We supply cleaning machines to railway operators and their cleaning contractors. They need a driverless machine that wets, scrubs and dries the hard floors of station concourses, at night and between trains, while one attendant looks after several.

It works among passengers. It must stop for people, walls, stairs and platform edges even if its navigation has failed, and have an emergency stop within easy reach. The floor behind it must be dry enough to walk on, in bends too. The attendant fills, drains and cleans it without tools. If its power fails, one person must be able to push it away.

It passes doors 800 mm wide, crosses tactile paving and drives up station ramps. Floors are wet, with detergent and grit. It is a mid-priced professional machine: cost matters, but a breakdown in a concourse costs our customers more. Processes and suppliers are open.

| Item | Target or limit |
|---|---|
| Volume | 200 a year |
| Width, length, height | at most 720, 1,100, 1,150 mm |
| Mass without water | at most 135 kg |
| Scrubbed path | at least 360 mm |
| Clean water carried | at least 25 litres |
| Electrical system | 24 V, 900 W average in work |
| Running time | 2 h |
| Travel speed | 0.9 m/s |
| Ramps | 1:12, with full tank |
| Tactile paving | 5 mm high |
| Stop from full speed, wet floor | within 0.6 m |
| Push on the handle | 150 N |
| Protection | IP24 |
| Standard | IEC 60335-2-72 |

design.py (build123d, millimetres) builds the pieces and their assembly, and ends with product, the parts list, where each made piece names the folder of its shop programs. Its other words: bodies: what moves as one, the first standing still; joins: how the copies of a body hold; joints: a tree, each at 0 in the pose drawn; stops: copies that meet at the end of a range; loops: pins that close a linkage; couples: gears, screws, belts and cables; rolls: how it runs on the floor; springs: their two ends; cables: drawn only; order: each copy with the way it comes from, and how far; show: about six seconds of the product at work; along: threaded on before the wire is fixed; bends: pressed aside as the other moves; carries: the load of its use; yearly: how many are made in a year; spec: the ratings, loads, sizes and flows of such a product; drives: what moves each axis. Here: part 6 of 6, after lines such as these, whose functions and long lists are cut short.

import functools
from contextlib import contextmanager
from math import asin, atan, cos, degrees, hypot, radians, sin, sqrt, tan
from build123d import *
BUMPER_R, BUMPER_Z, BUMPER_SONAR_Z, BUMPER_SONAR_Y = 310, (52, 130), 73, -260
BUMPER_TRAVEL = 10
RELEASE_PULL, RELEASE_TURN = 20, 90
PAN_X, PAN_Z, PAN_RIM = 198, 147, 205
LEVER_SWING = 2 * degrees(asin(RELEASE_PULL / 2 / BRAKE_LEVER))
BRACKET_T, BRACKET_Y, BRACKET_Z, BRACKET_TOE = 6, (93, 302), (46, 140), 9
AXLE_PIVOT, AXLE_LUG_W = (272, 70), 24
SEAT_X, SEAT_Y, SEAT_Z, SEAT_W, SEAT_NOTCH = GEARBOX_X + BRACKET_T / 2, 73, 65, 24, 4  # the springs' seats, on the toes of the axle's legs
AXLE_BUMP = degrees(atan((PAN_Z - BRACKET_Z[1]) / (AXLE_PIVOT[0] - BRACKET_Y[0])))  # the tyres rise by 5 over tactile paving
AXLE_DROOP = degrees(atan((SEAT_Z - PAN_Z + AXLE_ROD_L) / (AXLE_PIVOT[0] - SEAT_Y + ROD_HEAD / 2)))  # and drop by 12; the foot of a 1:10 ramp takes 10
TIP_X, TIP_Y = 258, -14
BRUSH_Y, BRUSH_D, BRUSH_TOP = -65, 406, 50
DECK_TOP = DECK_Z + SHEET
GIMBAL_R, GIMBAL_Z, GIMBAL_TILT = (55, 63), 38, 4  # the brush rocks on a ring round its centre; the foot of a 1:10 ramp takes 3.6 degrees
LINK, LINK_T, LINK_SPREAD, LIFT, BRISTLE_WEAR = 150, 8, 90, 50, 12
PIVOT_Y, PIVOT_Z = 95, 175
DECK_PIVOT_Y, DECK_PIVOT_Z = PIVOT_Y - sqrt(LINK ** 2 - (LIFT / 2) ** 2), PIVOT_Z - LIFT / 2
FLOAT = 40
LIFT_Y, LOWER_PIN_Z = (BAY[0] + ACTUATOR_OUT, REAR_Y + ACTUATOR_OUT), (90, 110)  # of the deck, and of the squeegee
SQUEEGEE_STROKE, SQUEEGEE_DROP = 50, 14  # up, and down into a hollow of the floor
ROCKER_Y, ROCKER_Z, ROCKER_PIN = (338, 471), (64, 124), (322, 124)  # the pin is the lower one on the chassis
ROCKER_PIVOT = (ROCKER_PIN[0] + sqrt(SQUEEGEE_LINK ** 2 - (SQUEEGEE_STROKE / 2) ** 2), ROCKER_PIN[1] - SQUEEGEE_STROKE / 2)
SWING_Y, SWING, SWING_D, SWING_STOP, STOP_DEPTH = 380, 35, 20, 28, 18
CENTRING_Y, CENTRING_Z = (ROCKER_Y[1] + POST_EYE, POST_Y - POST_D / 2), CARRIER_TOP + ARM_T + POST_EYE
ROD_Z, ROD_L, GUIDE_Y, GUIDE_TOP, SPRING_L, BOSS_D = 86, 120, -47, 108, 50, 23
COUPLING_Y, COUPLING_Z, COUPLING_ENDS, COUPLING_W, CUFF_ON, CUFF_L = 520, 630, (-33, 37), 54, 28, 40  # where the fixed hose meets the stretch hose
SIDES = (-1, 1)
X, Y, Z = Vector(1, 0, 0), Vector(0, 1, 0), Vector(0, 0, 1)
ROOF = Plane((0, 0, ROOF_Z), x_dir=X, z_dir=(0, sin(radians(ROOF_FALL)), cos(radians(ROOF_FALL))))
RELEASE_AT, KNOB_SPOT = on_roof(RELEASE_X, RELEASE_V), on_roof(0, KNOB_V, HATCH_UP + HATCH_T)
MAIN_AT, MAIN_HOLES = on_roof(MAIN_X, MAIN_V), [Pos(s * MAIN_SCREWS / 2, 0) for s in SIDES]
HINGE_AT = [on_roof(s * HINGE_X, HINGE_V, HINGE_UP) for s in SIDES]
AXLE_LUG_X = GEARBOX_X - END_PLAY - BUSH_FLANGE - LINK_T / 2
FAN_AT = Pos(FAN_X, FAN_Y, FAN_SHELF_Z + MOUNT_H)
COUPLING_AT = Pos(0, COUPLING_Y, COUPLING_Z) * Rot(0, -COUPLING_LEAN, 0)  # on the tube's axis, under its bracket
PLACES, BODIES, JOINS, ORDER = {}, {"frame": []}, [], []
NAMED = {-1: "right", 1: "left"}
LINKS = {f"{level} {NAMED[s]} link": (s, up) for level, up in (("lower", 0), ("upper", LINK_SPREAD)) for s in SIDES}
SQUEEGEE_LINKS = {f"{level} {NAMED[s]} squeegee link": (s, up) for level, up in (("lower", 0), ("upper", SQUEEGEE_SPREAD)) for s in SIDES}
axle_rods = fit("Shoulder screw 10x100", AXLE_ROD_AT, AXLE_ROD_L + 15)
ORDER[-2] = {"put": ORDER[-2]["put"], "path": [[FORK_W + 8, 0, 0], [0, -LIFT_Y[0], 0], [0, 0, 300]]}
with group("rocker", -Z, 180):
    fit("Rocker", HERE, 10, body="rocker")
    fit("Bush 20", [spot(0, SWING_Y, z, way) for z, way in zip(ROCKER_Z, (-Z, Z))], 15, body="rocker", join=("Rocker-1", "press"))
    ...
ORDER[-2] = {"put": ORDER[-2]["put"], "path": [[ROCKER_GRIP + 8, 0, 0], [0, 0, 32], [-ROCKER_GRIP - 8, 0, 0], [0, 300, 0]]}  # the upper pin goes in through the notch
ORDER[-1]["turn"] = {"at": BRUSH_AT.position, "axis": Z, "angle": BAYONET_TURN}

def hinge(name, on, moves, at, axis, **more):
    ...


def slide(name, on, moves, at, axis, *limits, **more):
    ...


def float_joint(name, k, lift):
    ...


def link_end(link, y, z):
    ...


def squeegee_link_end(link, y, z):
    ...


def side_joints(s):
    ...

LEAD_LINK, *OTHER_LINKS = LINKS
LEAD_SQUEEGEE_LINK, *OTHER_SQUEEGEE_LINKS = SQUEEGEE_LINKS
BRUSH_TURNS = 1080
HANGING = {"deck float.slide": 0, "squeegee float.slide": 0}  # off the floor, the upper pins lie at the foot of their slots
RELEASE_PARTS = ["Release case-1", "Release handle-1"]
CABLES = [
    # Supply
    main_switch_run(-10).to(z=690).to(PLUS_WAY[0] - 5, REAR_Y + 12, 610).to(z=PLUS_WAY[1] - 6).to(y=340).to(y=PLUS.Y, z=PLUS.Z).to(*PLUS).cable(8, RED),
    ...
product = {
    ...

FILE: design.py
    "joints": [
        hinge("axle", "frame", "axle", (AXLE_LUG_X, *AXLE_PIVOT), X, range=[-AXLE_BUMP, AXLE_DROOP], holds_by="load"),
        *side_joints(-1),
        *side_joints(1),
        # The hinges of the two lifts don't turn all round: they have no range because the loops tie them to the actuators
        *[hinge(link, "frame", link, link_end(link, PIVOT_Y, PIVOT_Z), X) for link in LINKS],
        hinge("deck pivot", LEAD_LINK, "deck", link_end(LEAD_LINK, DECK_PIVOT_Y, DECK_PIVOT_Z + LIFT), X),
        hinge("brush", "deck", "brush", (0, BRUSH_Y, DECK_TOP + LIFT), Z),
        *[hinge(name, on, moves, (0, BRUSH_Y, GIMBAL_Z + LIFT), axis, range=[-GIMBAL_TILT, GIMBAL_TILT], holds_by="load")
          for name, on, moves, axis in (("brush pitch", "brush", "gimbal ring", X), ("brush roll", "gimbal ring", "brush disc", Y))],
        float_joint("deck", 0, LIFT),
        slide("deck lift", "deck actuator", "deck rod", (0, LIFT_Y[0], 210), -Z, 0, LIFT + BRISTLE_WEAR, after={"deck float.slide": 0}),
        *[hinge(link, "frame", link, squeegee_link_end(link, *ROCKER_PIN), X) for link in SQUEEGEE_LINKS],
        hinge("rocker", LEAD_SQUEEGEE_LINK, "rocker", squeegee_link_end(LEAD_SQUEEGEE_LINK, *ROCKER_PIVOT), X),
        hinge("squeegee swing", "rocker", "squeegee", (0, SWING_Y, sum(ROCKER_Z) / 2), Z, range=[-SWING, SWING], holds_by="load"),
        float_joint("squeegee", 1, 0),
        slide("squeegee lift", "squeegee actuator", "squeegee rod", (0, LIFT_Y[1], 210), Z, -SQUEEGEE_DROP, SQUEEGEE_STROKE, after={"squeegee float.slide": 0}),
        slide("bumper", "frame", "bumper", (TIP_X, TIP_Y, ROD_Z), Y, 0, BUMPER_TRAVEL),
        hinge("hatch", "frame", "hatch", HINGE_AT[0].position, X, range=[0, 90], holds_by=["Hinge fixed leaf-1", "Hinge moving leaf-1"]),
        slide("brake release", "frame", "release yoke", RELEASE_AT.position, ROOF.z_dir, 0, RELEASE_PULL, holds_by=RELEASE_PARTS),
        hinge("release lock", "release yoke", "release handle", RELEASE_AT.position, ROOF.z_dir, range=[0, RELEASE_TURN], after={"brake release": RELEASE_PULL}, holds_by=RELEASE_PARTS),
        hinge("main switch", "frame", "main switch knob", MAIN_AT.position, ROOF.z_dir, range=[0, 90], holds_by=["Main switch-1", "Main switch knob-1"]),
    ],
    "loops": [
        *[{"between": [link, "deck"], "at": link_end(link, DECK_PIVOT_Y, DECK_PIVOT_Z + LIFT), "axis": X} for link in OTHER_LINKS],
        {"between": ["deck", "deck rod"], "at": (0, LIFT_Y[0], LOWER_PIN_Z[0] + LIFT), "axis": X},
        *[{"between": [link, "rocker"], "at": squeegee_link_end(link, *ROCKER_PIVOT), "axis": X} for link in OTHER_SQUEEGEE_LINKS],
        {"between": ["rocker", "squeegee rod"], "at": (0, LIFT_Y[1], LOWER_PIN_Z[1]), "axis": X},
    ],
    "couples": [{"follows": f"{NAMED[s]} brake lever", "drive": "brake release", "ratio": LEVER_SWING / RELEASE_PULL, "cable": True} for s in SIDES],
    "stops": [
        *[{"joint": "squeegee swing", "at": s * SWING, "between": ["Squeegee arm-1", swing_stop]} for s in SIDES],
        {"joint": "bumper", "at": 0, "between": ["Shoulder screw 10x120-1", "Front bulkhead-1"]},
        {"joint": "bumper", "at": BUMPER_TRAVEL, "between": ["Right bumper block-1", "Bumper guide-1"]},
        *[{"joint": f"{name} float.slide", "at": end, "between": [f"Actuator pin-{2 * k + 1}", f"Actuator clevis-{k + 1}"]} for k, name in enumerate(("deck", "squeegee")) for end in (0, FLOAT)],
        *[{"joint": "brake release", "at": end, "between": ["Release case-1", "Release yoke-1"]} for end in (0, RELEASE_PULL)],
        *[{"joint": f"{NAMED[s]} brake lever", "at": end, "between": [f"Brake lever-{k + 1}", f"Wheel brake-{k + 1}"]} for k, s in enumerate(SIDES) for end in (0, LEVER_SWING)],
        {"joint": "release lock", "at": RELEASE_TURN, "between": RELEASE_PARTS},
        {"joint": "axle", "at": -AXLE_BUMP, "between": ["Axle bracket-1", "Floor pan-1"]},
        {"joint": "axle", "at": AXLE_DROOP, "between": ["Spring seat-1", axle_rods[0]]},
        *[{"joint": joint, "at": s * GIMBAL_TILT, "between": [f"{piece}-1", "Gimbal ring-1"]} for joint, piece in (("brush pitch", "Brush centre"), ("brush roll", "Brush block")) for s in SIDES],
        {"joint": "hatch", "at": 0, "between": ["Hatch-1", "Hatch gasket-1"]},
        {"joint": "hatch", "at": 90, "between": ["Hinge moving leaf-1", "Hinge fixed leaf-1"]},
    ],
    "springs": [
        *[{"copy": f"Bumper spring-{k + 1}", "from": ["bumper", (s * TIP_X, GUIDE_Y - SPRING_L, ROD_Z)], "to": ["frame", (s * TIP_X, GUIDE_Y, ROD_Z)]} for k, s in enumerate(SIDES)],
        *[{"copy": f"Axle spring-{k + 1}", "from": ["axle", (s * SEAT_X, SEAT_Y, SEAT_Z + BRACKET_T)], "to": ["frame", (s * SEAT_X, SEAT_Y, PAN_Z)]} for k, s in enumerate(SIDES)],
        {"copy": "Centring spring-1", "from": ["rocker", (0, CENTRING_Y[0], CENTRING_Z)], "to": ["squeegee", (0, CENTRING_Y[1], CENTRING_Z)]},
    ],
    "bends": [["Switch lever-1", "Right bumper block-1"], ["Switch lever-2", "Left bumper block-1"]],
    # Wheels: 0.48 N m x 30 x 0.85. Brush: 1.27 N m x 15 x 0.9.
    "drives": [
        *[{"joint": f"{NAMED[s]} wheel", "by": [f"Wheel gearbox-{k + 1}", f"Wheel gearbox output-{k + 1}"], "rated": 12, "peak": 25, "speed": 600, "brake": True} for k, s in enumerate(SIDES)],
        {"joint": "brush", "by": ["Brush gearmotor-1", "Brush gearmotor output-1"], "rated": 17, "peak": 34, "speed": 1200},
        *[{"joint": f"{name} lift", "by": [f"Actuator case-{k + 1}", f"Actuator rod-{k + 1}"], "rated": 500, "peak": 750, "speed": 10, "brake": True} for k, name in enumerate(("deck", "squeegee"))],
    ],
    "rolls": {"along": -Y, "wheels": [[f"{NAMED[s]} {joint}", f"{piece}-{k + first}"] for k, s in enumerate(SIDES)
                                      for joint, piece, first in (("wheel", "Tyre", 1), ("caster wheel", "Caster wheel", 1), ("front caster wheel", "Roller wheel", 1))]},
    "cables": CABLES,
    "order": ORDER,
    "carries": [{"on": ["Solution tank-1"], "newtons": 300}],
    "show": [
        {"move": {"squeegee lift": SQUEEGEE_STROKE, **HANGING}, "seconds": 0.6},
        {"move": {"roll": 200}, "light": True, "seconds": 1},
        {"move": {"deck lift": LIFT, "squeegee lift": 0, "brush": BRUSH_TURNS, **HANGING}, "seconds": 1},
        {"move": {"roll": 600, "brush": 2 * BRUSH_TURNS, "squeegee swing": 25}, "seconds": 1.2, "steady": True},
        {"move": {"roll": 1000, "brush": 3 * BRUSH_TURNS, "squeegee swing": -25}, "seconds": 1.2, "steady": True},
        {"move": {"bumper": BUMPER_TRAVEL, "squeegee swing": 0}, "seconds": 0.5},
        {"move": {"bumper": 0, "deck lift": 0, "hatch": 90, **HANGING}, "seconds": 1},
    ],
    "spec": {"grams": 117000, "size": [2 * BUMPER_R + 30, None, 1008], "volts": 24, "watts": 900, "ip": 24, "run_hours": 2,
             "flows": [{"of": "air", "bar": 0.15, "in": (COUPLING_AT * Pos(0, 0, COUPLING_ENDS[0] + 5)).position, "out": (FAN_AT * Pos(0, 0, 95)).position, "bore": 8}],
             "loads": [{"on": "Handle-1", "newtons": 150, "way": -Y}]},
}
